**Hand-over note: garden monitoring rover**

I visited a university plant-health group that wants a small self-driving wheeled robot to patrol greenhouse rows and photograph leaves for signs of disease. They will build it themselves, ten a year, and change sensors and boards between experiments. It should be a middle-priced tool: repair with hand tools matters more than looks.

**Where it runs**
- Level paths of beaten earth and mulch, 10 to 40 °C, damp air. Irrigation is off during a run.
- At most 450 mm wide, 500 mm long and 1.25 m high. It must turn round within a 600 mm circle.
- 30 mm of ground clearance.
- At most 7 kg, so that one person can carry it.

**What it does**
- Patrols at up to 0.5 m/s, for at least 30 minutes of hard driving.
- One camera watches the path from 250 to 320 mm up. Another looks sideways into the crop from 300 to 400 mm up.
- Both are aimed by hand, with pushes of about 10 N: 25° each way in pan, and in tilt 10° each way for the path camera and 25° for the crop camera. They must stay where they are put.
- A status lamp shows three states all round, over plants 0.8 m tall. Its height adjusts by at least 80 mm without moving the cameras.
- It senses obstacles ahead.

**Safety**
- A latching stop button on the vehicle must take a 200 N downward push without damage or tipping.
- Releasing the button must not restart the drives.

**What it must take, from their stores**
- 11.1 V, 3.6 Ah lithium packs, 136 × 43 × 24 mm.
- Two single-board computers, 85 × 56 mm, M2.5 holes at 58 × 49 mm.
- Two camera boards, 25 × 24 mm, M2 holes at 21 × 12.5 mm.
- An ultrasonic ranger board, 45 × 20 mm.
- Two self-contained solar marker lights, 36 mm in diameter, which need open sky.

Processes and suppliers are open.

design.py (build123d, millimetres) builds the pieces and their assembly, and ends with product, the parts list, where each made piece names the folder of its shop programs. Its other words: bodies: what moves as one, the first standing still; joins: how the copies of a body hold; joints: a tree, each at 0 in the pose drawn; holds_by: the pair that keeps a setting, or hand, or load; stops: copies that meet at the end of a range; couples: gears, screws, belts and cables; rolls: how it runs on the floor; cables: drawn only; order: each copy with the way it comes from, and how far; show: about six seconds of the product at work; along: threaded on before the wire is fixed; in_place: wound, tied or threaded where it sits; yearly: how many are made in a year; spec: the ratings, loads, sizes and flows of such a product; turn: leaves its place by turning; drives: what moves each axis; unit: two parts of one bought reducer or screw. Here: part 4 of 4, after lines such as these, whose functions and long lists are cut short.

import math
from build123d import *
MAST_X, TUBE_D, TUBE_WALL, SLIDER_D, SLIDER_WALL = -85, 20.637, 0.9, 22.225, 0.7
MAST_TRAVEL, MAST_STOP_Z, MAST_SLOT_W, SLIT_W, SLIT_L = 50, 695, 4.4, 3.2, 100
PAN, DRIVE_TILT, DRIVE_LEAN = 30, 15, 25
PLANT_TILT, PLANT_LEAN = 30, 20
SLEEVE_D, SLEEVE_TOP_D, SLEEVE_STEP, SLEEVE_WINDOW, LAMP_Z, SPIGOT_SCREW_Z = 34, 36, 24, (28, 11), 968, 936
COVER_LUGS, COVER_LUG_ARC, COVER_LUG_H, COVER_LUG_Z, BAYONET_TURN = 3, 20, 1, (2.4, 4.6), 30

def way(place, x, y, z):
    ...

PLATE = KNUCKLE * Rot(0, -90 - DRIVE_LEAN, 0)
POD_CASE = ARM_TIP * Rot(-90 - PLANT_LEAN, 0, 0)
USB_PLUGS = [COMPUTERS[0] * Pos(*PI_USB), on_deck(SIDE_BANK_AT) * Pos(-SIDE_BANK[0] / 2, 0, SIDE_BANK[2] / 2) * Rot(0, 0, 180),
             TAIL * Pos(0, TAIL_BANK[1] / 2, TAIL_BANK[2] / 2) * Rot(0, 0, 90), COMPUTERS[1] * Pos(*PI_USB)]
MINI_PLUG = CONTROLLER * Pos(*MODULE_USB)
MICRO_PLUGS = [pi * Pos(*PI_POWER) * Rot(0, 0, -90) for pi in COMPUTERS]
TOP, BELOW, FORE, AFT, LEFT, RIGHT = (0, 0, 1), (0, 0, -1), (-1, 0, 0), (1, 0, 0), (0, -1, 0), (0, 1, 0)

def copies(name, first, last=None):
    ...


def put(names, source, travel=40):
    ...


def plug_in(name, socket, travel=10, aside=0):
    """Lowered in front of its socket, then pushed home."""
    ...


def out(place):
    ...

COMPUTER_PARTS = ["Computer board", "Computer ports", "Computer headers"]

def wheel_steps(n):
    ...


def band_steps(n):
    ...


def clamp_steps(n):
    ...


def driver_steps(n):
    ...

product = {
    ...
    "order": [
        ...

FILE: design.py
        # The whole mast is built on the bench. The lamp's lead is laid in the lower tube first, to one side of the pins, and each further piece is threaded over its upper plug.
        {"group": "mast", "steps": [
            put("Lower tube-1", TOP), put("Camera clamp-1", BELOW, 130), put("Pan pin-1", AFT), *clamp_steps(2), put("Mast pin-1", AFT),
            {"group": "arm", "steps": [put("Arm clamp-1", TOP), put(["Bright rod-1", "Black rod-1"], AFT), put(copies("Rod screw", 1, 2), FORE),
                                       {"group": "arm end", "steps": [put("Arm end-1", AFT), put("Tilt nut-1", FORE)]}, put("@arm end", AFT), put(copies("Arm end screw", 1, 2), AFT)]},
            put("@arm", TOP, 410), put("Pan pin-2", FORE), *clamp_steps(3),
            put("Middle tube-1", TOP, 170), *band_steps(1), *band_steps(2), put("Mast pin-2", AFT),
            {"group": "top tube", "steps": [put("Top tube-1", TOP), put("Mast pin-3", AFT)]}, put("@top tube", TOP, 60), *band_steps(3),
            put("Mast head-1", TOP, 120), put("Head bolt-1", LEFT), put("Head nut-1", RIGHT),
            put("Lamp spigot-1", TOP, 50), put("Spigot screw-1", AFT),
            put("Lamp base-1", TOP), put("Lamp bung-1", TOP), put("Lamp board-1", TOP), put(copies("Lamp screw", 1, 2), TOP), put("Lamp gasket-1", TOP), put("Diffuser-1", TOP),
            {**put("Lamp cover-1", TOP, 110), "turn": {"at": (MAST_X, 0, LAMP_Z), "axis": TOP, "angle": BAYONET_TURN}},
            put("Solar carrier-1", TOP), put(copies("Carrier screw", 1, 2), TOP), *[put([f"Solar light-{n}", f"Solar cell-{n}"], TOP) for n in (1, 2)]]},
        put("@mast", TOP, 60), *clamp_steps(1),
        *[step for n in range(1, 5) for step in driver_steps(n)],
        {"group": "control", "steps": [put("Control board-1", TOP), put("Controller module-1", TOP)]}, put("@control", TOP), put(copies("Board screw", 17, 20), TOP), plug_in("Mini USB plug-1", MINI_PLUG),
        put([f"{part}-2" for part in COMPUTER_PARTS], TOP), put(copies("Computer screw", 1, 4), TOP), put("Micro USB plug-2", way(MICRO_PLUGS[1], 1, 0, 0), 10), plug_in("Black USB plug-3", USB_PLUGS[3], aside=8),
        put("Relay board-1", TOP), put(copies("Dish post", 1, 4), TOP), put("Nose dish-1", TOP),
        {"group": "ranger", "steps": [put("Ranger cradle-1", TOP), put(["Ranger board-1", *copies("Ranger transducer", 1, 2)], TOP), put("Ranger hood-1", TOP), put(copies("Hood screw", 1, 2), BELOW)]},
        put("@ranger", TOP), put(copies("Dish screw", 1, 4), TOP),
        put("White power pack-1", TOP), put("White USB plug-1", FORE, 12),
        {"group": "case", "steps": [put("Computer case-1", TOP), put(copies("Case insert", 1, 4), TOP)]},
        put("@case", TOP), put(copies("Board screw", 21, 24), TOP), put([f"{part}-1" for part in COMPUTER_PARTS], TOP), put("Computer lid-1", TOP), put(copies("Case screw", 1, 4), TOP),
        plug_in("Micro USB plug-1", MICRO_PLUGS[0]), put("Black USB plug-1", way(USB_PLUGS[0], 1, 0, 0), 12),
        {"group": "drive camera", "steps": [put("Camera plate-1", TOP), put(["USB camera board-1", "USB camera lens-1"], out(PLATE)), put(copies("Camera screw", 1, 4), out(PLATE))]},
        put("@drive camera", way(PLATE, 1, 0, 0)), put("Plate nut-1", RIGHT), put("Plate washer-1", LEFT), put("Plate bolt-1", LEFT, 45),
        {"group": "plant camera", "steps": [put("Camera case-1", TOP), put(["Camera board-1", "Camera lens-1"], out(POD_CASE)), put(copies("Camera screw", 5, 8), out(POD_CASE)),
                                            put("Camera lid-1", out(POD_CASE)), put(copies("Camera screw", 9, 10), out(POD_CASE))]},
        put("@plant camera", AFT), put("Tilt washer-1", AFT), put("Tilt bolt-1", AFT, 50),
        *[step for n in range(1, 5) for step in wheel_steps(n)],
        {"group": "drive pack", "steps": [put("Drive battery-1", TOP), put("Battery pad-1", BELOW)]}, put("@drive pack", TOP), put("Black power pack-1", TOP), put("Tail battery-1", TOP),
        *[{"put": copies(name, 1, 2), "in_place": "tied"} for name in ("Side strap", "Tail strap", "Cable tie")],
        put("Black USB plug-2", way(USB_PLUGS[2], 1, 0, 0), 12), put(["Battery plug-1", "Tail plug-1"], TOP),
    ],
    "show": [
        {"move": {"mast height": MAST_TRAVEL, "drive tilt": DRIVE_TILT, "plant pan": PAN, "drive pan": -PAN / 2}, "seconds": 1.2},
        {"light": True, "seconds": 0.3},
        {"move": {"roll": 450}, "seconds": 2.2},
        {"move": {"plant tilt": PLANT_TILT, "plant pan": -PAN / 2, "drive pan": 0}, "seconds": 0.8},
        {"move": {"roll": 0, "mast height": 0, "drive tilt": 0, "plant tilt": 0, "plant pan": 0}, "seconds": 2},
    ],
    "spec": {"grams": 5000, "size": [412, 404, 1108], "volts": 11.1, "loads": [{"on": "Stop head-1", "newtons": 200, "way": BELOW}]},
}
